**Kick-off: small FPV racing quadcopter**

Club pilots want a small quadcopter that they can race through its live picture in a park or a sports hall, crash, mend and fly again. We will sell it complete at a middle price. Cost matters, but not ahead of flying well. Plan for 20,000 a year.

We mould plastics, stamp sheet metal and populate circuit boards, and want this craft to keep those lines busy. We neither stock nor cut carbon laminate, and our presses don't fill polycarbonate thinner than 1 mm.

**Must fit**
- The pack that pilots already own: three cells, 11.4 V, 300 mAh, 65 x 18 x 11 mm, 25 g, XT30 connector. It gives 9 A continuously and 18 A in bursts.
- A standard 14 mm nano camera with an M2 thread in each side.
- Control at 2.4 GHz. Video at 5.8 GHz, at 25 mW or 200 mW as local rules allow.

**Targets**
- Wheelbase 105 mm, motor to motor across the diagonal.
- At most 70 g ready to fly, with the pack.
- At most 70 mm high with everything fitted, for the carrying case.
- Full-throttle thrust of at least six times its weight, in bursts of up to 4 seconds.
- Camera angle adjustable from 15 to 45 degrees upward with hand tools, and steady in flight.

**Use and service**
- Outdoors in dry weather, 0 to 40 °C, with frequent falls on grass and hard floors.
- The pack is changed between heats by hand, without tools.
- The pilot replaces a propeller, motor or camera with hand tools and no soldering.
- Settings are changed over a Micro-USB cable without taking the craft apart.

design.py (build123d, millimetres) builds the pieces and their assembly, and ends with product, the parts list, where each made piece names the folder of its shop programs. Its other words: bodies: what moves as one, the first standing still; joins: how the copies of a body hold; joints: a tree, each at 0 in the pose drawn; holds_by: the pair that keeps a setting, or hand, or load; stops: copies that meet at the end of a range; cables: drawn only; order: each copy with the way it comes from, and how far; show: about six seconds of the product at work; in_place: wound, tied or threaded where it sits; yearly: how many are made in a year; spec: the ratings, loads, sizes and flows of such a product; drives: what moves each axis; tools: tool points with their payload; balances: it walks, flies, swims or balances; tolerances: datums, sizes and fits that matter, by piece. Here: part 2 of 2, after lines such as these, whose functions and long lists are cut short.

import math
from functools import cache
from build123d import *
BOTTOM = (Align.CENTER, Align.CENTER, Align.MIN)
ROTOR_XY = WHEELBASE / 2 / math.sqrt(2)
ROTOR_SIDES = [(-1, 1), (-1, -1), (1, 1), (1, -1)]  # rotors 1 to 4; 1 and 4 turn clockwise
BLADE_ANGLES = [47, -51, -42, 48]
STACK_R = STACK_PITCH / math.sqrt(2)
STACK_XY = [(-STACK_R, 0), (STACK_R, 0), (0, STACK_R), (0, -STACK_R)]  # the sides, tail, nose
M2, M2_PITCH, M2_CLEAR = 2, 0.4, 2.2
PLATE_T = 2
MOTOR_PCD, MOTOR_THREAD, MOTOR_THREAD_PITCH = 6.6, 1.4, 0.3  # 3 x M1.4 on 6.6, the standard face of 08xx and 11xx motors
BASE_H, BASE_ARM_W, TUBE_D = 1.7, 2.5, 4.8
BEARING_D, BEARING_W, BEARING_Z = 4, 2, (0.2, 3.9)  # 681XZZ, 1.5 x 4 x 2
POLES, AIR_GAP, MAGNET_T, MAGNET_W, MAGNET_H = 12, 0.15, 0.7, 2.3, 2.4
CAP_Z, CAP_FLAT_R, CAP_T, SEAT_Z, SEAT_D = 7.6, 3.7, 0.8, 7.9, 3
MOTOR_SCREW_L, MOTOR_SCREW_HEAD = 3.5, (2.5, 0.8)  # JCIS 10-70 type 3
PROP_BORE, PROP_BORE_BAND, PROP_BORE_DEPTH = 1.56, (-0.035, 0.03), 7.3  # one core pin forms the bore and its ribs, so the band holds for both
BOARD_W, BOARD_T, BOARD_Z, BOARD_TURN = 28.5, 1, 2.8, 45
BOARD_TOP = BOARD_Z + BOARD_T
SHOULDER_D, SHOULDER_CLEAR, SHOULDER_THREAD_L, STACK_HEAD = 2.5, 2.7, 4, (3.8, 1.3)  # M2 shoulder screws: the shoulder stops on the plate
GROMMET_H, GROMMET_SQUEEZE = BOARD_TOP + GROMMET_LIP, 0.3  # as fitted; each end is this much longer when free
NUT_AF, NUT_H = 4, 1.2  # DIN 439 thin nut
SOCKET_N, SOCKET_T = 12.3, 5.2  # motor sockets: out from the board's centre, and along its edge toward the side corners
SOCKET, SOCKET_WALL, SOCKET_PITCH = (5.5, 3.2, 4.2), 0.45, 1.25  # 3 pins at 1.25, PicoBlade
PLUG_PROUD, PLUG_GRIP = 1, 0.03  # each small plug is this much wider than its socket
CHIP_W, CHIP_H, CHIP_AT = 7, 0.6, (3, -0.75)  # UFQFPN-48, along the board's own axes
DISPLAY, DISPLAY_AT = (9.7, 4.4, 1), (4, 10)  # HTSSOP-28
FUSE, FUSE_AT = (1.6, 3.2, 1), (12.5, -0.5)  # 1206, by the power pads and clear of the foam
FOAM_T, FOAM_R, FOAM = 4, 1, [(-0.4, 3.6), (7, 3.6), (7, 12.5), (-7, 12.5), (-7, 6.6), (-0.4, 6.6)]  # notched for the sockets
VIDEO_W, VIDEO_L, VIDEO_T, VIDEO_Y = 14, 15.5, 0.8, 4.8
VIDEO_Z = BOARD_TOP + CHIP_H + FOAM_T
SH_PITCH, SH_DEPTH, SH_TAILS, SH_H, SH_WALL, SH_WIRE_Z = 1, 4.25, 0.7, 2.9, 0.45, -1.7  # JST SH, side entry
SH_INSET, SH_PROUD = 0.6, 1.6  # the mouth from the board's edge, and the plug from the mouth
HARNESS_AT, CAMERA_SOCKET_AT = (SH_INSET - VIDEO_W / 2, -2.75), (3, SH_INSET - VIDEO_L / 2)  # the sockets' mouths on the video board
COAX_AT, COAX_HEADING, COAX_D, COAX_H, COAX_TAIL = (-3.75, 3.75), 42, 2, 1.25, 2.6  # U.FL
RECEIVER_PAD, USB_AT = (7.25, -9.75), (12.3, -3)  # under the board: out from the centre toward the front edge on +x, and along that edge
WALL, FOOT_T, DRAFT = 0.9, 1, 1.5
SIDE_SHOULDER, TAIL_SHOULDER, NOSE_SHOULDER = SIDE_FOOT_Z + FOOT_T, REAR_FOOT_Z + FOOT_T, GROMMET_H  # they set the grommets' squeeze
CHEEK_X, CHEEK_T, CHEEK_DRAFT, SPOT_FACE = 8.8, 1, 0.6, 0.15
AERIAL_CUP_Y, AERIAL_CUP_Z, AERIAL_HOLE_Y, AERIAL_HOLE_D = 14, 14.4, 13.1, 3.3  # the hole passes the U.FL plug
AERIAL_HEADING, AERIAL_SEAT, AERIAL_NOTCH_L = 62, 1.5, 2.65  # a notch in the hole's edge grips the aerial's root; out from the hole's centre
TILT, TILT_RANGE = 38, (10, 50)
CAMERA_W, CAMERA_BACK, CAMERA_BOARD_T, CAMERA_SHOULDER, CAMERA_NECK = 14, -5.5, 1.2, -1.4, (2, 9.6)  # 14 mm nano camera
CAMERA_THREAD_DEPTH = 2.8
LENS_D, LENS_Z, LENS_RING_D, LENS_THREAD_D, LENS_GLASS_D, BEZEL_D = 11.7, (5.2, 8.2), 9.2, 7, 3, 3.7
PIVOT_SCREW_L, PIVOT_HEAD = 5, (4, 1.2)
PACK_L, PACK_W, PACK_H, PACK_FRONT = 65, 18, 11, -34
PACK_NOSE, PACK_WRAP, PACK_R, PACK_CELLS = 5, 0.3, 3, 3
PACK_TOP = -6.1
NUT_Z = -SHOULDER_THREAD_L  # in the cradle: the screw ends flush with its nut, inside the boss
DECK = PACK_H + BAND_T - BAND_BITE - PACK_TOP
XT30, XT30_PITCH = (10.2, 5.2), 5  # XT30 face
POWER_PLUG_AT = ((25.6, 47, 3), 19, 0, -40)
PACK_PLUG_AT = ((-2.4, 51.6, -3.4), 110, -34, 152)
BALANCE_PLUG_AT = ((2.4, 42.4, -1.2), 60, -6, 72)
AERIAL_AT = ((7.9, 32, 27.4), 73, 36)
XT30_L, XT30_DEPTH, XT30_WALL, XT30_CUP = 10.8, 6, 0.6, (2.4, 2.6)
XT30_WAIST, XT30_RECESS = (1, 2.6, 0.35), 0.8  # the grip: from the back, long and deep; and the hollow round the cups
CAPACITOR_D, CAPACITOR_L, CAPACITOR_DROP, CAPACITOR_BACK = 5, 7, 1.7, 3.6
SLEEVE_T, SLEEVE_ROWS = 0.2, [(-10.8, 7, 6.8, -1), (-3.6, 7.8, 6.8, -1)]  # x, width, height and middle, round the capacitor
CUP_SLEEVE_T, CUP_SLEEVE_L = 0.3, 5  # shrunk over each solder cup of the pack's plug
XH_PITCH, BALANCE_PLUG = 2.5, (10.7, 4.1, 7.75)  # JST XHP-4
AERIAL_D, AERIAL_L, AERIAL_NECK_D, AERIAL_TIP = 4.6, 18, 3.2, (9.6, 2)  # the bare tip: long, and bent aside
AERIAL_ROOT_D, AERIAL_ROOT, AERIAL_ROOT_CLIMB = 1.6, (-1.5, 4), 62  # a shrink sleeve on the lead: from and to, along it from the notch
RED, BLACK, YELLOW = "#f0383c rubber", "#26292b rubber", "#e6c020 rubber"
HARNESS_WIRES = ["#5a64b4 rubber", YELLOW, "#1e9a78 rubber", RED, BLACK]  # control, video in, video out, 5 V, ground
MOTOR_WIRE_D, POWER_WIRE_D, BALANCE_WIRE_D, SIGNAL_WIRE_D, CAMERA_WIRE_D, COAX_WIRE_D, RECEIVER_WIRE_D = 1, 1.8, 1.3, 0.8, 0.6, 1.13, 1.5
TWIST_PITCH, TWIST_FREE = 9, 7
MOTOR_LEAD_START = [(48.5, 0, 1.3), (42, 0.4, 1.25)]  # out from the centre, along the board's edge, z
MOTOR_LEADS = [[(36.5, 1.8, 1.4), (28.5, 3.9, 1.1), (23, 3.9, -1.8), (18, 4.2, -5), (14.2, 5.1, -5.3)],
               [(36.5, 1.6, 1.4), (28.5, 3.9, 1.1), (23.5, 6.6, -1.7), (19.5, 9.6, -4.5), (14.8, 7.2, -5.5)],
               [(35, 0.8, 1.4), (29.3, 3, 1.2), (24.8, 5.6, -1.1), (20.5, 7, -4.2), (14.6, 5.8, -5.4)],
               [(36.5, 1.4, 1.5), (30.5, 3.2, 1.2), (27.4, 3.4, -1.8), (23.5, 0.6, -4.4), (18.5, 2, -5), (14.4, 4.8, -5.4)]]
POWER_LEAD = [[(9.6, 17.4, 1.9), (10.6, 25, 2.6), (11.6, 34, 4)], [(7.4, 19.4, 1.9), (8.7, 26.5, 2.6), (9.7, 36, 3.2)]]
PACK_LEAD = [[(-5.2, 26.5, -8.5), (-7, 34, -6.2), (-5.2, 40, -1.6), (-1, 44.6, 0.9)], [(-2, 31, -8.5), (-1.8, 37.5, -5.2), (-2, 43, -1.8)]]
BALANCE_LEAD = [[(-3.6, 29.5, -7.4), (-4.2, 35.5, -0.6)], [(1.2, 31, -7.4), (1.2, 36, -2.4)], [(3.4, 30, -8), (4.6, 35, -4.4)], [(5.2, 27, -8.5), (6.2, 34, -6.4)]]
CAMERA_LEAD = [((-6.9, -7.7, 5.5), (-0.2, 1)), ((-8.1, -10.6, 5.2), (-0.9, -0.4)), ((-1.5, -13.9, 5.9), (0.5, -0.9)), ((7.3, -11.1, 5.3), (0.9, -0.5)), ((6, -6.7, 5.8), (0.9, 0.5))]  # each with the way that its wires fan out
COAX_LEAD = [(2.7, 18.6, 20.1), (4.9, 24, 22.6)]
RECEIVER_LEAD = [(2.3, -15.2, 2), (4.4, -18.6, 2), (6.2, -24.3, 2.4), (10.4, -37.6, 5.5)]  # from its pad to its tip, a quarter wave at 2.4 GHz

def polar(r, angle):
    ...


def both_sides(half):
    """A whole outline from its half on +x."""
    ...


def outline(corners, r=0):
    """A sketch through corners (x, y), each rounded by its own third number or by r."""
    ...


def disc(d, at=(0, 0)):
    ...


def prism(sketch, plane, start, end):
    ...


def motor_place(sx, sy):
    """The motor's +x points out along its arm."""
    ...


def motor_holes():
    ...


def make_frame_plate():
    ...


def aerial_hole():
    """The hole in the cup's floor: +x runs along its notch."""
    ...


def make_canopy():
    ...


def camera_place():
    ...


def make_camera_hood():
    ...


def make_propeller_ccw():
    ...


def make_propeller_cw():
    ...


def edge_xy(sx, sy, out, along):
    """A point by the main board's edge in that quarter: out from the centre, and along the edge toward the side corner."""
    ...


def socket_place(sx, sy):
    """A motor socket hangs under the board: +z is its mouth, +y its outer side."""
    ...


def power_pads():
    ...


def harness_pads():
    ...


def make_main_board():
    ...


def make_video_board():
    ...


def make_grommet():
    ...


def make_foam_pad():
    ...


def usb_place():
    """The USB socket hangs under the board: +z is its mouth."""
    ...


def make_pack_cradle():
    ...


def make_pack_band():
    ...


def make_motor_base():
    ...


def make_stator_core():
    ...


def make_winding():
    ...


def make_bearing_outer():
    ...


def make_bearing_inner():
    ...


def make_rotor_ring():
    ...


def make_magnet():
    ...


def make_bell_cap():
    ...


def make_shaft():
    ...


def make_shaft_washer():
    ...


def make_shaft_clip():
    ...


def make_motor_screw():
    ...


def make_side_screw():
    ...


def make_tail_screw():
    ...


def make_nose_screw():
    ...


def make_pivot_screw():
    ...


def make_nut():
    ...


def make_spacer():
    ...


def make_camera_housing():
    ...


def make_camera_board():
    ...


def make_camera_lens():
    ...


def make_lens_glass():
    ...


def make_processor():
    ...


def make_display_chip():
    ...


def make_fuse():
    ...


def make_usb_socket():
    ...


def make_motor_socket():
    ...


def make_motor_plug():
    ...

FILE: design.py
def sh_nose(pins, grip=0):
    """JST SH: the mouth lies on y = 0 and faces -y, the board on z = 0 above; the nose stands off centre, which keys it."""
    with BuildPart() as nose:
        with Locations((0, 0, -SH_H + SH_WALL)):
            Box((pins + 1) * SH_PITCH + grip, SH_DEPTH - 1.2, SH_H - 3 * SH_WALL, align=(Align.CENTER, Align.MIN, Align.MIN))
    return nose.part


def sh_socket(pins):
    with BuildPart() as socket:
        Box((pins + 2) * SH_PITCH, SH_DEPTH, SH_H, align=(Align.CENTER, Align.MIN, Align.MAX))
        add(sh_nose(pins), mode=Mode.SUBTRACT)
        with Locations((0, SH_DEPTH, 0)):
            with GridLocations(SH_PITCH, 0, pins, 1):
                Box(0.2, SH_TAILS, 0.2, align=(Align.CENTER, Align.MIN, Align.MAX))  # solder tails
    return socket.part


def sh_plug(pins):
    with BuildPart() as plug:
        add(sh_nose(pins, PLUG_GRIP))
        with Locations((0, 0, -SH_H + 0.1)):
            Box((pins + 2) * SH_PITCH, SH_PROUD, SH_H - SH_WALL, align=(Align.CENTER, Align.MAX, Align.MIN))
    return plug.part


@cache
def make_harness_socket():
    return sh_socket(5)


@cache
def make_harness_plug():
    return sh_plug(5)


@cache
def make_camera_socket():
    return sh_socket(3)


@cache
def make_camera_plug():
    return sh_plug(3)


@cache
def make_aerial_socket():
    with BuildPart() as socket:
        Box(COAX_D + 0.6, COAX_D + 0.6, 0.35, align=BOTTOM)
        Cylinder(COAX_D / 2, COAX_H, align=BOTTOM)
    return socket.part


@cache
def make_aerial_plug():
    with BuildPart() as plug:
        with Locations((0, 0, 0.35)):
            Cylinder(COAX_D / 2 + 0.3, COAX_H + 0.6, align=BOTTOM)
        with Locations((COAX_TAIL / 2, 0, COAX_H + 0.2)):
            Cylinder(0.7, COAX_TAIL, rotation=(0, 90, 0))
        Cylinder((COAX_D - PLUG_GRIP) / 2, COAX_H, align=BOTTOM, mode=Mode.SUBTRACT)
    return plug.part


@cache
def make_aerial_sleeve():
    neck, fat = AERIAL_NECK_D / 2, AERIAL_D / 2
    with BuildPart() as sleeve:
        with BuildSketch():
            add(outline([(0, 0), (0, neck), (2, neck, 1), (3.2, fat, 1), (AERIAL_L - 4.4, fat, 2), (AERIAL_L - 2.4, neck, 2), (AERIAL_L, neck), (AERIAL_L, 0)]))
        revolve(axis=Axis.X)
    return sleeve.part


@cache
def make_aerial_root():
    with BuildPart() as root:
        with BuildSketch(Plane.YZ.offset(AERIAL_ROOT[0])):
            Circle(AERIAL_ROOT_D / 2)
            Circle(COAX_WIRE_D / 2, mode=Mode.SUBTRACT)
        extrude(amount=AERIAL_ROOT[1] - AERIAL_ROOT[0])
    return root.part


@cache
def make_aerial_tip():
    with BuildPart() as tip:
        with BuildLine():
            TangentArc((AERIAL_L, 0), (AERIAL_L + AERIAL_TIP[0], AERIAL_TIP[1]), tangent=(1, 0))
        with BuildSketch(Plane.YZ.offset(AERIAL_L)):
            Circle(0.35)
        sweep()
    return tip.part


# ---- Bought: pack and power lead; each plug points along +x from its back ----

def xt30_face(inset=0):
    """XT30: two corners are cut off, so that it goes in one way only."""
    w, h = XT30[0] / 2 - inset, XT30[1] / 2 - inset
    return outline([(-w, -h, 0.7), (w, -h, 2.2 - inset), (w, h, 2.2 - inset), (-w, h, 0.7)])


def xt30_body(length, turn=0):
    """The housing, with a waist to grip it by, and the two solder cups in the hollow of its back."""
    waist_x, waist_l, waist = XT30_WAIST
    with BuildPart() as body:
        with BuildSketch(Plane.YZ):
            add(xt30_face(), rotation=turn)
        extrude(amount=length)
        with BuildSketch(Plane.YZ.offset(waist_x)):
            add(xt30_face(), rotation=turn)
            add(xt30_face(waist), rotation=turn, mode=Mode.SUBTRACT)
        extrude(amount=waist_l, mode=Mode.SUBTRACT)
        with BuildSketch(Plane.YZ):
            add(xt30_face(XT30_WALL), rotation=turn)
        extrude(amount=XT30_RECESS, mode=Mode.SUBTRACT)
        with BuildSketch(Plane.YZ.offset(XT30_RECESS)):
            with GridLocations(XT30_PITCH, 0, 2, 1):
                Circle(XT30_CUP[0] / 2)
        extrude(amount=-XT30_RECESS - XT30_CUP[1])
    return body.part


@cache
def make_power_plug():
    with BuildPart() as plug:
        add(xt30_body(XT30_L))
        with BuildSketch(Plane.YZ.offset(XT30_L)):
            add(xt30_face(XT30_WALL))
            with GridLocations(XT30_PITCH, 0, 2, 1):
                Circle(1, mode=Mode.SUBTRACT)  # the two 2 mm pins
        extrude(amount=-XT30_DEPTH, mode=Mode.SUBTRACT)
    return plug.part


@cache
def make_capacitor():
    with BuildPart() as capacitor:
        with BuildSketch(Plane.YZ.offset(-CAPACITOR_BACK)):
            add(disc(CAPACITOR_D, (0, -CAPACITOR_DROP)))
        extrude(amount=-CAPACITOR_L)
        fillet(capacitor.edges().filter_by(GeomType.CIRCLE), 0.4)
        with Locations((-CAPACITOR_BACK - 1.2, 0, -CAPACITOR_DROP)):
            Torus(CAPACITOR_D / 2 + 0.15, 0.4, rotation=(0, 90, 0), mode=Mode.SUBTRACT)  # the can's crimp
        with BuildSketch(Plane.YZ.offset(-CAPACITOR_BACK)):
            with Locations(*((side * (XT30_PITCH / 2 - 0.7), -0.7) for side in (-1, 1))):
                Circle(0.25)  # its leads, soldered to the cups
        extrude(amount=CAPACITOR_BACK - XT30_CUP[1], both=True)
    return capacitor.part


def sleeve_form(grow):
    with BuildPart() as form:
        for x, w, h, middle in (*SLEEVE_ROWS, (-1, *XT30, 0), (XT30_L / 2, *XT30, 0)):
            with BuildSketch(Plane.YZ.offset(x)):
                with Locations((0, middle)):
                    RectangleRounded(w + 2 * grow, h + 2 * grow, (2.6 if middle else 0.7) + grow)
        loft(ruled=True)
    return form.part


@cache
def make_power_sleeve():
    with BuildPart() as sleeve:
        add(sleeve_form(SLEEVE_T))
        add(sleeve_form(0), mode=Mode.SUBTRACT)
    return sleeve.part


@cache
def make_pack_plug():
    grip = XT30_L - XT30_DEPTH
    with BuildPart() as plug:
        add(xt30_body(grip, 180))
        with BuildSketch(Plane.YZ.offset(grip)):
            Rectangle(XT30_PITCH, 1.6)
            barrel = XT30[1] - 2 * XT30_WALL - 0.1
            with Locations((XT30_PITCH / 2, 0)):
                RectangleRounded(barrel, barrel, 0.8)  # plus is square, which keys it
            with GridLocations(XT30_PITCH, 0, 2, 1):
                Circle(barrel / 2)
                Circle(1, mode=Mode.SUBTRACT)
        extrude(amount=XT30_DEPTH - 0.3)
    return plug.part


@cache
def make_cup_sleeve():
    cup_d, cup_l = XT30_CUP
    inside = [(XT30_RECESS, cup_d / 2), (-cup_l, cup_d / 2), (-cup_l - 1, POWER_WIRE_D / 2), (-CUP_SLEEVE_L, POWER_WIRE_D / 2)]
    with BuildPart() as sleeve:
        with BuildSketch():
            add(outline([*inside, *((x, r + CUP_SLEEVE_T) for x, r in reversed(inside))]))
        revolve(axis=Axis.X)
    return sleeve.part


@cache
def make_balance_plug():
    w, h, length = BALANCE_PLUG
    with BuildPart() as plug:
        Box(length, w, h, align=(Align.MIN, Align.CENTER, Align.CENTER))
        Box(0.8, w + 1.6, h + 0.6, align=(Align.MIN, Align.CENTER, Align.CENTER))  # grip flange
        with Locations(*((0, side * 1.5 * XH_PITCH, h / 2) for side in (-1, 1))):
            Box(length - 1, 0.8, 1.2, align=(Align.MIN, Align.CENTER, Align.CENTER))  # key ribs
        with Locations(*((length, k * XH_PITCH, 0) for k in (-1.5, -0.5, 0.5, 1.5))):
            Box(6, 1, 1, mode=Mode.SUBTRACT)
    return plug.part


def pack_plan(inset=0):
    """The pack from above: the cells, and a narrower nose where the leads are soldered on."""
    half, back = PACK_W / 2 - inset, PACK_FRONT + PACK_L - inset
    return outline(both_sides([(half, PACK_FRONT + inset, 2 - inset), (half, back - PACK_NOSE - 1, 2), (half - 5.5, back, 1)]))


def pack_section(inset=0):
    return prism(outline(both_sides([(PACK_W / 2 - inset, z) for z in (PACK_TOP - PACK_H, PACK_TOP)]), PACK_R), Plane.XZ, -PACK_L, PACK_L)


@cache
def make_pack_cells():
    cell_w = (PACK_W - 2 * PACK_WRAP) / PACK_CELLS
    with BuildPart() as cells:
        with BuildSketch(Plane.XZ.offset(-PACK_FRONT)):
            with Locations((0, PACK_TOP - PACK_H / 2)):
                with GridLocations(cell_w, 0, PACK_CELLS, 1):
                    RectangleRounded(cell_w, PACK_H, 2.2)  # three pouch cells on edge
        extrude(amount=-PACK_L)
        add(prism(pack_plan(PACK_WRAP), Plane.XY, -DECK, 0), mode=Mode.INTERSECT)
    return cells.part


@cache
def make_pack_wrap():
    with BuildPart() as wrap:
        with BuildSketch(Plane.XY.offset(PACK_TOP - PACK_H / 2)):
            add(pack_plan())
            add(pack_plan(PACK_WRAP), mode=Mode.SUBTRACT)
        extrude(amount=PACK_H / 2 - 0.4, both=True)
        add(pack_section(), mode=Mode.INTERSECT)
    return wrap.part


# ---- Places ----

def aimed(at, heading, climb, roll=0):
    return Pos(*at) * Rot(0, 0, heading) * Rot(0, -climb, 0) * Rot(roll, 0, 0)


deck = Pos(0, 0, DECK)
motors = [deck * motor_place(*side) for side in ROTOR_SIDES]
bells = [deck * Pos(sx * ROTOR_XY, sy * ROTOR_XY) * Rot(0, 0, angle) for (sx, sy), angle in zip(ROTOR_SIDES, BLADE_ANGLES)]
sockets = [deck * socket_place(*side) for side in ROTOR_SIDES]
camera = deck * camera_place()
video = deck * Pos(0, VIDEO_Y, VIDEO_Z)
harness_socket = video * Pos(*HARNESS_AT) * Rot(0, 0, -90)
camera_socket = video * Pos(*CAMERA_SOCKET_AT)
aerial_socket = video * Pos(*COAX_AT, VIDEO_T)
aerial_plug = aerial_socket * Rot(0, 0, COAX_HEADING)
aerial_root = deck * aerial_hole() * aimed((AERIAL_SEAT, 0, AERIAL_CUP_Z - WALL / 2), 0, AERIAL_ROOT_CLIMB)
power_plug, pack_plug, balance_plug, aerial = (deck * aimed(*at) for at in (POWER_PLUG_AT, PACK_PLUG_AT, BALANCE_PLUG_AT, AERIAL_AT))

if __name__ == "__main__":
    assembly = Compound(children=[
        deck * make_frame_plate(),  # Frame plate-1
        deck * make_canopy(),  # Canopy-1
        camera * make_camera_hood(),  # Camera hood-1
        *[bells[k] * Pos(0, 0, SEAT_Z) * make_propeller_cw() for k in (0, 3)],  # Propeller CW
        *[bells[k] * Pos(0, 0, SEAT_Z) * make_propeller_ccw() for k in (1, 2)],  # Propeller CCW
        deck * Pos(0, 0, BOARD_Z) * Rot(0, 0, BOARD_TURN) * make_main_board(),  # Main board-1
        video * make_video_board(),  # Video board-1
        *[deck * Pos(*xy) * make_grommet() for xy in STACK_XY],  # Grommet
        deck * Pos(0, 0, VIDEO_Z - FOAM_T) * make_foam_pad(),  # Foam pad-1
        deck * make_pack_cradle(),  # Pack cradle-1
        deck * make_pack_band(),  # Pack band-1
        *[at * make_motor_base() for at in motors],  # Motor base
        *[at * make_stator_core() for at in motors],  # Stator core
        *[at * make_winding() for at in motors],  # Winding
        *[at * Pos(0, 0, z) * make_bearing_outer() for at in motors for z in BEARING_Z],  # Bearing outer ring
        *[at * Pos(0, 0, z) * make_bearing_inner() for at in bells for z in BEARING_Z],  # Bearing inner ring
        *[at * make_rotor_ring() for at in bells],  # Rotor ring
        *[at * Rot(0, 0, k * 360 / POLES) * make_magnet() for at in bells for k in range(POLES)],  # Magnet
        *[at * make_bell_cap() for at in bells],  # Bell cap
        *[at * make_shaft() for at in bells],  # Shaft
        *[at * make_shaft_washer() for at in bells],  # Shaft washer
        *[at * make_shaft_clip() for at in bells],  # Shaft clip
        *[deck * Pos(*xy, -PLATE_T) * Rot(180, 0, 0) * make_motor_screw() for xy in motor_holes()],  # Motor screw
        *[at * make_motor_socket() for at in sockets],  # Motor socket
        *[at * make_motor_plug() for at in sockets],  # Motor plug
        deck * Rot(0, 0, BOARD_TURN) * Pos(*CHIP_AT, BOARD_TOP) * make_processor(),  # Processor-1
        deck * Rot(0, 0, BOARD_TURN) * Pos(*DISPLAY_AT, BOARD_TOP) * make_display_chip(),  # Display chip-1
        deck * Rot(0, 0, BOARD_TURN) * Pos(*FUSE_AT, BOARD_TOP) * make_fuse(),  # Fuse-1
        deck * usb_place() * make_usb_socket(),  # USB socket-1
        *[deck * Pos(*xy, GROMMET_H) * make_spacer() for xy in STACK_XY[:2]],  # Spacer
        *[deck * Pos(*xy, SIDE_SHOULDER) * make_side_screw() for xy in STACK_XY[:2]],  # Side screw
        deck * Pos(*STACK_XY[2], TAIL_SHOULDER) * make_tail_screw(),  # Tail screw-1
        deck * Pos(*STACK_XY[3], NOSE_SHOULDER) * make_nose_screw(),  # Nose screw-1
        *[deck * Pos(x, y, -PLATE_T - NUT_H if x else NUT_Z) * make_nut() for x, y in STACK_XY],  # Stack nut
        camera * make_camera_housing(),  # Camera housing-1
        camera * make_camera_board(),  # Camera board-1
        camera * make_camera_lens(),  # Camera lens-1
        camera * make_lens_glass(),  # Lens glass-1
        *[camera * Rot(0, side * 90, 0) * Pos(0, 0, CHEEK_X + CHEEK_T) * make_pivot_screw() for side in (-1, 1)],  # Pivot screw
        harness_socket * make_harness_socket(),  # Harness socket-1
        harness_socket * make_harness_plug(),  # Harness plug-1
        camera_socket * make_camera_socket(),  # Camera socket-1
        camera_socket * make_camera_plug(),  # Camera plug-1
        aerial_socket * make_aerial_socket(),  # Aerial socket-1
        aerial_plug * make_aerial_plug(),  # Aerial plug-1
        aerial * make_aerial_sleeve(),  # Aerial sleeve-1
        aerial * make_aerial_tip(),  # Aerial tip-1
        aerial_root * make_aerial_root(),  # Aerial root-1
        power_plug * make_power_plug(),  # Power plug-1
        power_plug * make_capacitor(),  # Capacitor-1
        power_plug * make_power_sleeve(),  # Power sleeve-1
        deck * make_pack_cells(),  # Pack cells-1
        deck * make_pack_wrap(),  # Pack wrap-1
        pack_plug * make_pack_plug(),  # Pack plug-1
        *[pack_plug * Pos(0, side * XT30_PITCH / 2, 0) * make_cup_sleeve() for side in (-1, 1)],  # Cup sleeve
        balance_plug * make_balance_plug(),  # Balance plug-1
    ])


# ---- Wiring ----

def point(place, *xyz):
    return (place * Pos(*xyz)).position


def way(place, *xyz):
    return point(place, *xyz) - place.position


def on_craft(points):
    return [point(deck, *p) for p in points]


def cable(d, finish, points, start, end, first_body="frame"):
    """A wire on a smooth curve through points."""
    curve = Edge.make_spline(points, [Vector(start).normalized(), Vector(end).normalized()], scale=False)
    count = max(3, round(curve.length / 3))
    stops = [("frame" if k else first_body, curve.position_at(k / count), curve.tangent_at(k / count)) for k in range(count + 1)]
    return {"d": d, "finish": finish, "through": [[body, [round(v, 2) for v in at], [round(v, 3) for v in heading]] for body, at, heading in stops]}


def motor_lead(sx, sy, run, finish):
    """Three twisted wires from the winding along the arm, down through its window and up into the plug."""
    spot = lambda out, along, z: point(deck, *edge_xy(sx, sy, out, along), z)
    plug_z, across = BOARD_Z - SOCKET[2] - PLUG_PROUD, spot(0, 1, 0) - spot(0, 0, 0)
    inward, up = spot(0, 0, 0) - spot(1, 0, 0), Vector(0, 0, 1)
    core = Edge.make_spline([spot(*p) for p in (*MOTOR_LEAD_START, *run, (SOCKET_N, SOCKET_T, plug_z))], [inward, up])
    count, twisted = 2 * round(core.length / (TWIST_PITCH / 4)), core.length - TWIST_FREE
    wires = []
    for k in (-1, 0, 1):
        points = []
        for s in (core.length * i / count for i in range(count + 1)):
            ahead = core.tangent_at(s / core.length)
            side = (across - ahead * across.dot(ahead)).normalized()
            free = max(0, (s - twisted) / TWIST_FREE)
            turn = math.radians(120 * k) + 2 * math.pi * (s - twisted - free ** 2 * TWIST_FREE / 2 - TWIST_FREE / 2) / TWIST_PITCH
            laid = (side * math.sin(turn) + ahead.cross(side) * math.cos(turn)) * MOTOR_WIRE_D / math.sqrt(3)
            fan = free ** 2 * (3 - 2 * free)
            points.append(core.position_at(s / core.length) + laid * (1 - fan) + side * k * SOCKET_PITCH * fan)
        wire = Edge.make_spline(points)
        wires.append({"d": MOTOR_WIRE_D, "finish": finish, "through": [["frame", [round(v, 2) for v in p], [round(v, 3) for v in wire.tangent_at(p)]] for p in points[::2]]})
    return wires


def power_lead():
    for pad, side, finish, run in zip(power_pads(), (-1, 1), (RED, BLACK), POWER_LEAD):
        inside = [point(power_plug, x, side * y, z) for x, y, z in ((-11, 1.1, 1.4), (-6.5, 1.9, 1.15), (-XT30_CUP[1], XT30_PITCH / 2, 0.4))]
        yield cable(POWER_WIRE_D, finish, [*on_craft([(*pad, BOARD_Z - POWER_WIRE_D / 2), *run]), *inside], (1, 1, 0), way(power_plug, 1, 0, -0.2))


def pack_leads():
    for side, finish, run in zip((1, -1), (RED, BLACK), PACK_LEAD):
        yield cable(POWER_WIRE_D, finish, [*on_craft(run), *(point(pack_plug, -x, side * XT30_PITCH / 2, 0) for x in (CUP_SLEEVE_L, XT30_CUP[1]))], (0, 1, 0.3), way(pack_plug, 1, 0, 0))
    for k, finish, run in zip((1.5, 0.5, -0.5, -1.5), (RED, BLACK, BLACK, RED), BALANCE_LEAD):
        yield cable(BALANCE_WIRE_D, finish, [*on_craft(run), point(balance_plug, 0, k * XH_PITCH, 0)], (0, 1, 0.3), way(balance_plug, 1, 0, 0))


def harness():
    """Five wires from the video board, over the main board's edge to five pads under it."""
    for k, finish in enumerate(HARNESS_WIRES):
        fan = (2 - k) * SH_PITCH
        run = [(-12.4 - 0.8 * fan, -1.6, 6.8), (*edge_xy(-1, -1, 15.3 + 0.3 * fan, 3.2 + 0.8 * fan), 5), (*edge_xy(-1, -1, 16 + 0.3 * fan, -1.6 + 0.9 * fan), 1.6)]
        pad = (*harness_pads()[k], BOARD_Z - SIGNAL_WIRE_D / 2)
        yield cable(SIGNAL_WIRE_D, finish, [point(harness_socket, -fan, -SH_PROUD, SH_WIRE_Z), *on_craft([*run, pad])], (-1, 0, 0), (1, 0.4, 0.15))


def camera_lead():
    """Three wires in a loop under the hood: slack for the tilt, and to plug them in with the camera out of the canopy."""
    for k, finish in zip((-1, 0, 1), (YELLOW, RED, BLACK)):
        start, end = point(camera, -3.4 + k * SH_PITCH, -5.5, CAMERA_BACK), point(camera_socket, k * SH_PITCH, -SH_PROUD, SH_WIRE_Z)
        loop = on_craft([(x + 0.7 * k * out_x, y + 0.7 * k * out_y, z) for (x, y, z), (out_x, out_y) in CAMERA_LEAD])
        yield cable(CAMERA_WIRE_D, finish, [start, *loop, end], way(camera, -0.8, 0, -1), (-0.2, 1, 0.3), "camera")


def aerial_leads():
    root = [point(aerial_root, x, 0, 0) for x in (AERIAL_ROOT[0], sum(AERIAL_ROOT) / 2, AERIAL_ROOT[1])]
    yield cable(COAX_WIRE_D, BLACK, [point(aerial_plug, COAX_TAIL, 0, COAX_H + 0.2), *root, *on_craft(COAX_LEAD), aerial.position], way(aerial_plug, 1, 0, 0.1), way(aerial, 1, 0, 0))
    yield cable(RECEIVER_WIRE_D, BLACK, on_craft([(*edge_xy(1, -1, *RECEIVER_PAD), BOARD_Z - RECEIVER_WIRE_D / 2), *RECEIVER_LEAD]), (1, -0.7, 0), (0.3, -1, 0.3))


def copies(name, *numbers):
    return [f"{name}-{n}" for n in numbers]


def stator_copies(n):
    return [*copies("Motor base", n), *copies("Stator core", n), *copies("Winding", n), *copies("Bearing outer ring", 2 * n - 1, 2 * n)]


def bell_copies(n):
    return [*(f"{name}-{n}" for name in ("Rotor ring", "Bell cap", "Shaft", "Shaft washer", "Shaft clip")),
            *copies("Bearing inner ring", 2 * n - 1, 2 * n), *copies("Magnet", *range(POLES * (n - 1) + 1, POLES * n + 1))]


def thread(male, d, pitch, start, end):
    return {"male": male, "d": d, "pitch": pitch, "from": list(start), "to": list(end)}


def bought(name, material, finish, grams, threads=()):
    return {"bought": name, "material": material, "finish": finish, "grams": grams, **({"threads": list(threads)} if threads else {})}


def bought_screw(name, material, finish, grams, d, pitch, length):
    return bought(name, material, finish, grams, [thread(True, d, pitch, (0, 0, 0), (0, 0, -length))])


def bought_shoulder_screw(shoulder, grams):
    name = f"cross-recess pan head shoulder screw, shoulder {SHOULDER_D} x {shoulder:g}, M2 x {SHOULDER_THREAD_L} with thread-locking patch"
    return bought(name, "steel", "blackened steel", grams, [thread(True, M2, M2_PITCH, (0, 0, -shoulder), (0, 0, -shoulder - SHOULDER_THREAD_L))])


ROTORS = (1, 2, 3, 4)
PROPELLERS = ["Propeller CW-1", "Propeller CCW-1", "Propeller CCW-2", "Propeller CW-2"]
MOTOR = "brushless outrunner motor 1102, 8700 KV, 9N12P, 2-3S, 6 A, shaft 1.5, bell with four 1.3 holes on a 5 mm circle"
CAMERA = "FPV nano camera 14 x 14, 1200 TVL, 2.1 mm lens, 5 V 0.1 A, M2 brass inserts"
PACK = "lithium polymer pack 3S 11.4 V 300 mAh 30C/60C"
PACK_PLUG = "XT30 socket of the pack, 15 A, 30 A peak, with sleeved cups"
POWER = "XT30 plug lead 15 A, 30 A peak, with capacitor 100 uF 16 V"
AERIAL = "5.8 GHz sleeve dipole aerial"
LENS_THREAD = (LENS_THREAD_D, 0.35, (0, 0, CAMERA_SHOULDER), (0, 0, CAMERA_NECK[0]))  # M7 x 0.35
CAMERA_COPIES = ["Camera housing-1", "Camera board-1", "Camera lens-1", "Lens glass-1"]
ORANGE_RED, WHITE = "#ff5226 plastic", "#f1ecdf plastic"
UP, DOWN = [0, 0, 1], [0, 0, -1]
KV, PACK_VOLTS, MOTOR_AMPS, MOTOR_PEAK_AMPS = 8700, 11.4, 5, 6
THRUST = 1.1  # N a rotor at full throttle: 6 A and 38,000 rpm, which takes 4.4 V of back voltage and 2.4 V in 0.4 ohm
PACK_PULL = 1.8  # N: the 25 g pack at the 7 g of full throttle
TORQUE_PER_AMP = 60 / (2 * math.pi * KV)

product = {
    "name": "105 mm FPV racing quadcopter",
    "yearly": 20000,
    "balances": True,  # it flies
    "pieces": {
        "Frame plate": {"folder": "frame_plate", "material": "aluminium 7075-T6", "finish": "black anodised"},
        "Canopy": {"folder": "canopy", "material": "PP", "finish": ORANGE_RED},
        "Camera hood": {"folder": "camera_hood", "material": "PP", "finish": ORANGE_RED},
        "Propeller CW": {"folder": "propeller_cw", "material": "PA6", "finish": "#ff6c48 plastic"},
        "Propeller CCW": {"folder": "propeller_ccw", "material": "PA6", "finish": "#ff6c48 plastic"},
        "Main board": {"folder": "main_board", "material": "FR4", "finish": "black plastic"},
        "Video board": {"folder": "video_board", "material": "FR4", "finish": "black plastic"},
        "Grommet": {"folder": "grommet", "material": "silicone", "finish": "black rubber"},
        "Foam pad": {"folder": "foam_pad", "material": "foam", "finish": "black rubber"},
        "Pack cradle": {"folder": "pack_cradle", "material": "PP", "finish": "black plastic"},
        "Pack band": bought("silicone rubber band 12 inside x 8 x 1.5, 50 Shore A", "silicone", "black rubber", 0.6),
        "Motor base": bought(MOTOR, "aluminium 7075", "#c81e32 paint", 0.22,
                             [thread(False, MOTOR_THREAD, MOTOR_THREAD_PITCH, (*polar(MOTOR_PCD / 2, a), 0), (*polar(MOTOR_PCD / 2, a), BASE_H)) for a in (0, 120, 240)]),

        "Stator core": bought(MOTOR, "silicon steel", "#3f5a4a paint", 0.6),
        "Winding": bought(MOTOR, "copper", "copper", 0.5),
        "Bearing outer ring": bought(MOTOR, "bearing steel", "steel", 0.08),
        "Bearing inner ring": bought(MOTOR, "bearing steel", "steel", 0.03),
        "Rotor ring": bought(MOTOR, "mild steel", "#4c5256 paint", 0.39),
        "Magnet": bought(MOTOR, "neodymium", "nickel", 0.029),
        "Bell cap": bought(MOTOR, "aluminium 7075", "#e0283c paint", 0.22),
        "Shaft": bought(MOTOR, "stainless steel 420", "stainless steel", 0.22),
        "Shaft washer": bought(MOTOR, "brass", "brass", 0.006),
        "Shaft clip": bought(MOTOR, "spring steel", "blackened steel", 0.007),
        "Motor screw": bought_screw("cross-recess screw M1.4 x 3.5 with thread-locking patch", "steel", "blackened steel", 0.06, MOTOR_THREAD, MOTOR_THREAD_PITCH, MOTOR_SCREW_L),
        "Motor socket": bought("board socket 3 pin 1.25 mm, upright, keyed", "PA66", WHITE, 0.08),
        "Motor plug": bought("crimp plug 3 pin 1.25 mm, keyed", "PA66", WHITE, 0.06),
        "Processor": bought("STM32F411CEU6 microcontroller, QFN-48", "epoxy", "black plastic", 0.1),
        "Display chip": bought("AT7456E on-screen display chip, HTSSOP-28", "epoxy", "black plastic", 0.1),
        "Fuse": bought("chip fuse 1206, 20 A, 32 V DC, breaking capacity 150 A", "FR4", WHITE, 0.02),
        "USB socket": bought("USB Micro-B board socket, upright", "stainless steel and LCP", "nickel", 0.25),
        "Spacer": bought("round spacer M2.5 x 4, bore 2.7, outside 4, nylon", "PA6", "black plastic", 0.03),
        "Side screw": bought_shoulder_screw(SIDE_SHOULDER, 0.55),
        "Tail screw": bought_shoulder_screw(TAIL_SHOULDER, 0.4),
        "Nose screw": bought_shoulder_screw(NOSE_SHOULDER, 0.36),
        "Stack nut": bought("thin hexagon nut M2, DIN 439", "steel", "blackened steel", 0.11, [thread(False, M2, M2_PITCH, (0, 0, 0), (0, 0, NUT_H))]),
        "Camera housing": bought(CAMERA, "ABS", "black plastic", 1,  # its two M2 threads lie in brass inserts
                                 [thread(False, M2, M2_PITCH, (side * CAMERA_W / 2, 0, 0), (side * (CAMERA_W / 2 - CAMERA_THREAD_DEPTH), 0, 0)) for side in (-1, 1)] + [thread(False, *LENS_THREAD)]),
        "Camera board": bought(CAMERA, "FR4", "black plastic", 0.9),
        "Camera lens": bought(CAMERA, "aluminium", "#17191b plastic", 1.3, [thread(True, *LENS_THREAD)]),
        "Lens glass": bought(CAMERA, "glass", "#2a3038 paint", 0.06),
        "Pivot screw": bought_screw("cross-recess low pan head screw M2 x 5 with nylon locking patch", "steel", "blackened steel", 0.2, M2, M2_PITCH, PIVOT_SCREW_L),
        "Harness socket": bought("JST SH socket 5 pin, side entry", "PA66", WHITE, 0.1),
        "Harness plug": bought("JST SH plug 5 pin", "PA66", WHITE, 0.07),
        "Camera socket": bought("JST SH socket 3 pin, side entry", "PA66", WHITE, 0.07),
        "Camera plug": bought("JST SH plug 3 pin", "PA66", WHITE, 0.05),
        "Aerial socket": bought("U.FL board socket", "brass", "gold", 0.02),
        "Aerial plug": bought("U.FL cable plug", "brass", "gold", 0.05),
        "Aerial sleeve": bought(AERIAL, "brass tube in shrink sleeve", "#33393b plastic", 0.7),
        "Aerial tip": bought(AERIAL, "copper", "#dcdcd8 plastic", 0.02),
        "Aerial root": bought(AERIAL, "polyolefin shrink sleeve", "#26292b rubber", 0.02),
        "Power plug": bought(POWER, "PA66 and brass", "#f4c026 plastic", 0.9),
        "Capacitor": bought(POWER, "aluminium", "#3a3f44 plastic", 0.45),
        "Power sleeve": bought(POWER, "polyolefin", "clear", 0.12),
        "Pack cells": bought(PACK, "lithium polymer cells", "aluminium", 22.3),
        "Pack wrap": bought(PACK, "PVC", "#4a5154 plastic", 0.5),
        "Pack plug": bought(PACK_PLUG, "PA66 and brass", "#f8cf1e plastic", 1),
        "Cup sleeve": bought(PACK_PLUG, "polyolefin shrink sleeve", "#26292b rubber", 0.015),
        "Balance plug": bought("JST XH balance plug 4 pin", "PA66", WHITE, 0.4),
    },
    "tolerances": {name: {"features": [{"at": [0, 0, PROP_BORE_DEPTH / 2], "d": PROP_BORE, "size": list(PROP_BORE_BAND)}]} for name in ("Propeller CW", "Propeller CCW")},
    "bodies": {
        "frame": [],
        **{f"rotor {n}": [*bell_copies(n), PROPELLERS[n - 1]] for n in ROTORS},
        "camera": ["Camera hood-1", *CAMERA_COPIES, *copies("Pivot screw", 1, 2)],
    },
    "joins": [
        *([PROPELLERS[n - 1], f"Shaft-{n}", "press"] for n in ROTORS),
        *([f"Motor socket-{n}", "Main board-1", "solder"] for n in ROTORS),
        *([f"Motor plug-{n}", f"Motor socket-{n}", "press"] for n in ROTORS),  # every plug is held by its contacts and a small catch, and pulls out by hand
        *([f"Grommet-{n}", "Main board-1", "snap"] for n in ROTORS),
        *([name, "Main board-1", "solder"] for name in ("Processor-1", "Display chip-1", "Fuse-1", "USB socket-1")),
        *(["Foam pad-1", chip, "glue"] for chip in ("Processor-1", "Display chip-1")),  # double-sided tape for 150 C, which beds on the small parts between them as well
        ["Video board-1", "Foam pad-1", "glue"],
        *([f"{name} socket-1", "Video board-1", "solder"] for name in ("Harness", "Camera", "Aerial")),
        *([f"{name} plug-1", f"{name} socket-1", "press"] for name in ("Harness", "Camera", "Aerial")),
        *([name, "Canopy-1", "press"] for name in ("Spacer-1", "Spacer-2", "Aerial root-1")),
        *([nut, "Pack cradle-1", "press"] for nut in copies("Stack nut", 3, 4)),
        *(["Pack band-1", name, "tie"] for name in ("Pack cradle-1", "Pack cells-1")),  # a finger lifts the band, and the pack slides out
        ["Camera board-1", "Camera housing-1", "glue"],  # both inside the bought camera, as its maker fixes them
        ["Lens glass-1", "Camera lens-1", "glue"],
    ],
    "joints": [
        *({"name": f"rotor {n}", "type": "hinge", "on": "frame", "moves": f"rotor {n}", "at": list(motors[n - 1].position), "axis": UP} for n in ROTORS),
        {"name": "camera tilt", "type": "hinge", "on": "frame", "moves": "camera", "at": list(camera.position), "axis": [-1, 0, 0],
         "range": [limit - TILT for limit in TILT_RANGE], "holds_by": ["Camera hood-1", "Canopy-1"]},
    ],
    "stops": [{"joint": "camera tilt", "at": limit - TILT, "between": ["Camera hood-1", "Canopy-1"]} for limit in TILT_RANGE],
    # speed: without load. Under a propeller the controller's current limit holds it to 38,000 rpm.
    "drives": [{"joint": f"rotor {n}", "by": [f"Winding-{n}", f"Rotor ring-{n}"], "rated": round(TORQUE_PER_AMP * MOTOR_AMPS, 4),
                "peak": round(TORQUE_PER_AMP * MOTOR_PEAK_AMPS, 4), "speed": round(6 * KV * PACK_VOLTS), "brake": False} for n in ROTORS],
    "tools": [{"on": "Camera lens-1", "at": list(point(camera, 0, 0, LENS_Z[1])), "payload_kg": 0}],
    # Rails
    #   Pack, 11.4 V, 0.1 ohm, 9 A and 18 A in bursts: XT30 plug and 20 AWG lead to the main board, through its 20 A fuse and 0.5 milliohm shunt. It lies unplugged.
    #     The bridges step the voltage down: four motors at 6 A and 6.8 V take 163 W, which is 17 A from the pack at 9.7 V and 70% duty. Hover takes 1 A.
    #   5 V, 1 A: step-down converter on the main board; by the harness to the video board, 0.3 A, and on to the camera, 0.1 A.
    #   3.3 V, 0.5 A: one regulator on each board, for processor, gyro, receiver, display chip, motor controllers and synthesiser.
    #     The main board's is fed from 5 V or from USB, each through its own diode. The USB socket is reached from below, with the pack out.
    #     An ESD array guards its data pair.
    # Drives and sensors
    #   Motors 1 to 4: a controller and three half bridges each on the main board, 5 A and 6 A for 5 s; three twisted wires to a keyed plug.
    #     They commutate by back voltage and brake electrically: no encoder, no brake, no fan.
    #   Gyro, pack voltage and pack current: on the main board, to the processor. Receiver: on the main board, with its wire aerial at the nose.
    #   Camera: three wires to the video board; its video signal goes by the harness through the display chip and back, and by coaxial lead to the aerial.
    # Limits: each controller knows its motor's speed, and caps the duty at the back voltage plus 2.4 V, which is 6 A, stalled or running.
    #   The processor reads the shunt and scales the four throttles back together: 18 A at most, and 9 A once a burst has lasted 5 s.
    #   The video board drops to 25 mW while disarmed or over 80 C. Converter and regulators limit their own current; the charger balances the cells.
    # The main board's fuse opens on a short behind it; pack and lead have none. No cut-off acts on low voltage, which would drop the craft from the air; it is shown to the pilot.
    # Stop: the radio's arming switch, or loss of its signal, shuts all four bridges off. The XT30 plug is the only isolator.
    "cables": [*(wire for (sx, sy), run in zip(ROTOR_SIDES, MOTOR_LEADS) for wire in motor_lead(sx, sy, run, RED if sx != sy else BLACK)),
               *power_lead(), *pack_leads(), *harness(), *camera_lead(), *aerial_leads()],
    "order": [
        {"put": ["Frame plate-1"]},
        *({"put": [*stator_copies(n), *bell_copies(n)], "from": UP, "travel": 20} for n in ROTORS),
        {"put": copies("Motor screw", *range(1, 13)), "from": DOWN, "travel": 10},
        {"group": "transmitter", "steps": [
            {"put": ["Video board-1"]},
            {"put": ["Aerial socket-1"], "from": UP, "travel": 10},
            {"put": ["Harness socket-1", "Camera socket-1"], "from": DOWN, "travel": 10}]},
        {"group": "stack", "steps": [
            {"put": ["Main board-1"]},
            {"put": ["Processor-1", "Display chip-1", "Fuse-1"], "from": UP, "travel": 10},
            {"put": [*copies("Motor socket", *ROTORS), "USB socket-1"], "from": DOWN, "travel": 10},
            {"put": ["Power plug-1", "Capacitor-1", "Power sleeve-1"], "from": DOWN, "travel": 20},  # its lead, the harness and the receiver's aerial are soldered on here
            *({"put": [f"Grommet-{n}"], "from": [x / STACK_R, y / STACK_R, 0], "travel": 10} for n, (x, y) in enumerate(STACK_XY, 1)),
            {"put": ["Foam pad-1"], "from": UP, "travel": 10},
            {"put": ["@transmitter"], "from": UP, "travel": 15},
            {"put": ["Harness plug-1"], "from": [-1, 0, 0], "travel": 10}]},
        {"put": ["@stack"], "from": UP, "travel": 25},
        {"put": copies("Motor plug", *ROTORS), "from": DOWN, "travel": 10},  # on the motors' leads, through the arms' windows
        {"group": "cradle", "steps": [
            {"put": ["Pack cradle-1"]},
            {"put": copies("Stack nut", 3, 4), "from": DOWN, "travel": 10},
            {"put": ["Pack band-1"], "from": [0, 1, 0], "travel": 30, "in_place": "wound"}]},
        {"put": ["@cradle"], "from": DOWN, "travel": 15},
        {"put": ["Nose screw-1"], "from": UP, "travel": 20},
        {"group": "canopy", "steps": [
            {"put": ["Canopy-1"]},
            {"put": copies("Spacer", 1, 2), "from": DOWN, "travel": 10}]},
        {"put": ["@canopy"], "from": UP, "travel": 30},
        {"put": [*copies("Side screw", 1, 2), "Tail screw-1"], "from": UP, "travel": 30},
        {"put": copies("Stack nut", 1, 2), "from": DOWN, "travel": 20},
        # The aerial's plug is fed through its hole, led to its socket from the open camera bay, and pressed home through the eye above it
        {"put": ["Aerial plug-1"], "path": [[0, 0, 1.2], [0, -30, 0]]},
        {"put": ["Aerial root-1"], "from": list(way(aerial_root, 1, 0, 0)), "travel": 15},
        {"put": ["Aerial sleeve-1", "Aerial tip-1"], "from": list(way(aerial, 1, 0, 0)), "travel": 20},
        {"put": ["Camera plug-1"], "path": [[0, -6, 0], [0, -20, 6]]},  # through the open bay, with the camera beside it on its lead
        {"group": "hood", "steps": [
            {"put": ["Camera hood-1"]},
            {"put": CAMERA_COPIES, "from": list(way(camera, 0, 0, -1)), "travel": 25}]},
        {"put": ["@hood"], "path": [[0, 0, 3.2], [0, -30, 0]]},  # in from the front, and down between the ribs of the tilt stop
        {"put": ["Pivot screw-1"], "from": [-1, 0, 0], "travel": 20},
        {"put": ["Pivot screw-2"], "from": [1, 0, 0], "travel": 20},
        {"put": PROPELLERS, "from": UP, "travel": 15},  # each shaft stands on a pin meanwhile, so that its bearings take no load
        {"put": ["Pack cells-1", "Pack wrap-1"], "from": [0, 1, 0], "travel": 70},
        {"put": ["Pack plug-1", *copies("Cup sleeve", 1, 2), "Balance plug-1"], "from": [0, 1, 0], "travel": 20},  # they come on the pack's leads
    ],
    "show": [
        {"move": {"camera tilt": TILT_RANGE[0] - TILT}, "seconds": 0.8},
        {"move": {"camera tilt": 0}, "seconds": 0.7},
        *({"move": {f"rotor {n}": sx * sy * 360 * turns for n, (sx, sy) in zip(ROTORS, ROTOR_SIDES)}, "seconds": seconds, "steady": True} for turns, seconds in ((2, 1.5), (12, 3))),
    ],
    "spec": {"grams": 63, "volts": PACK_VOLTS,
             "loads": [*({"on": name, "newtons": THRUST, "way": UP} for name in PROPELLERS), {"on": "Pack cells-1", "newtons": PACK_PULL, "way": DOWN}]},
}
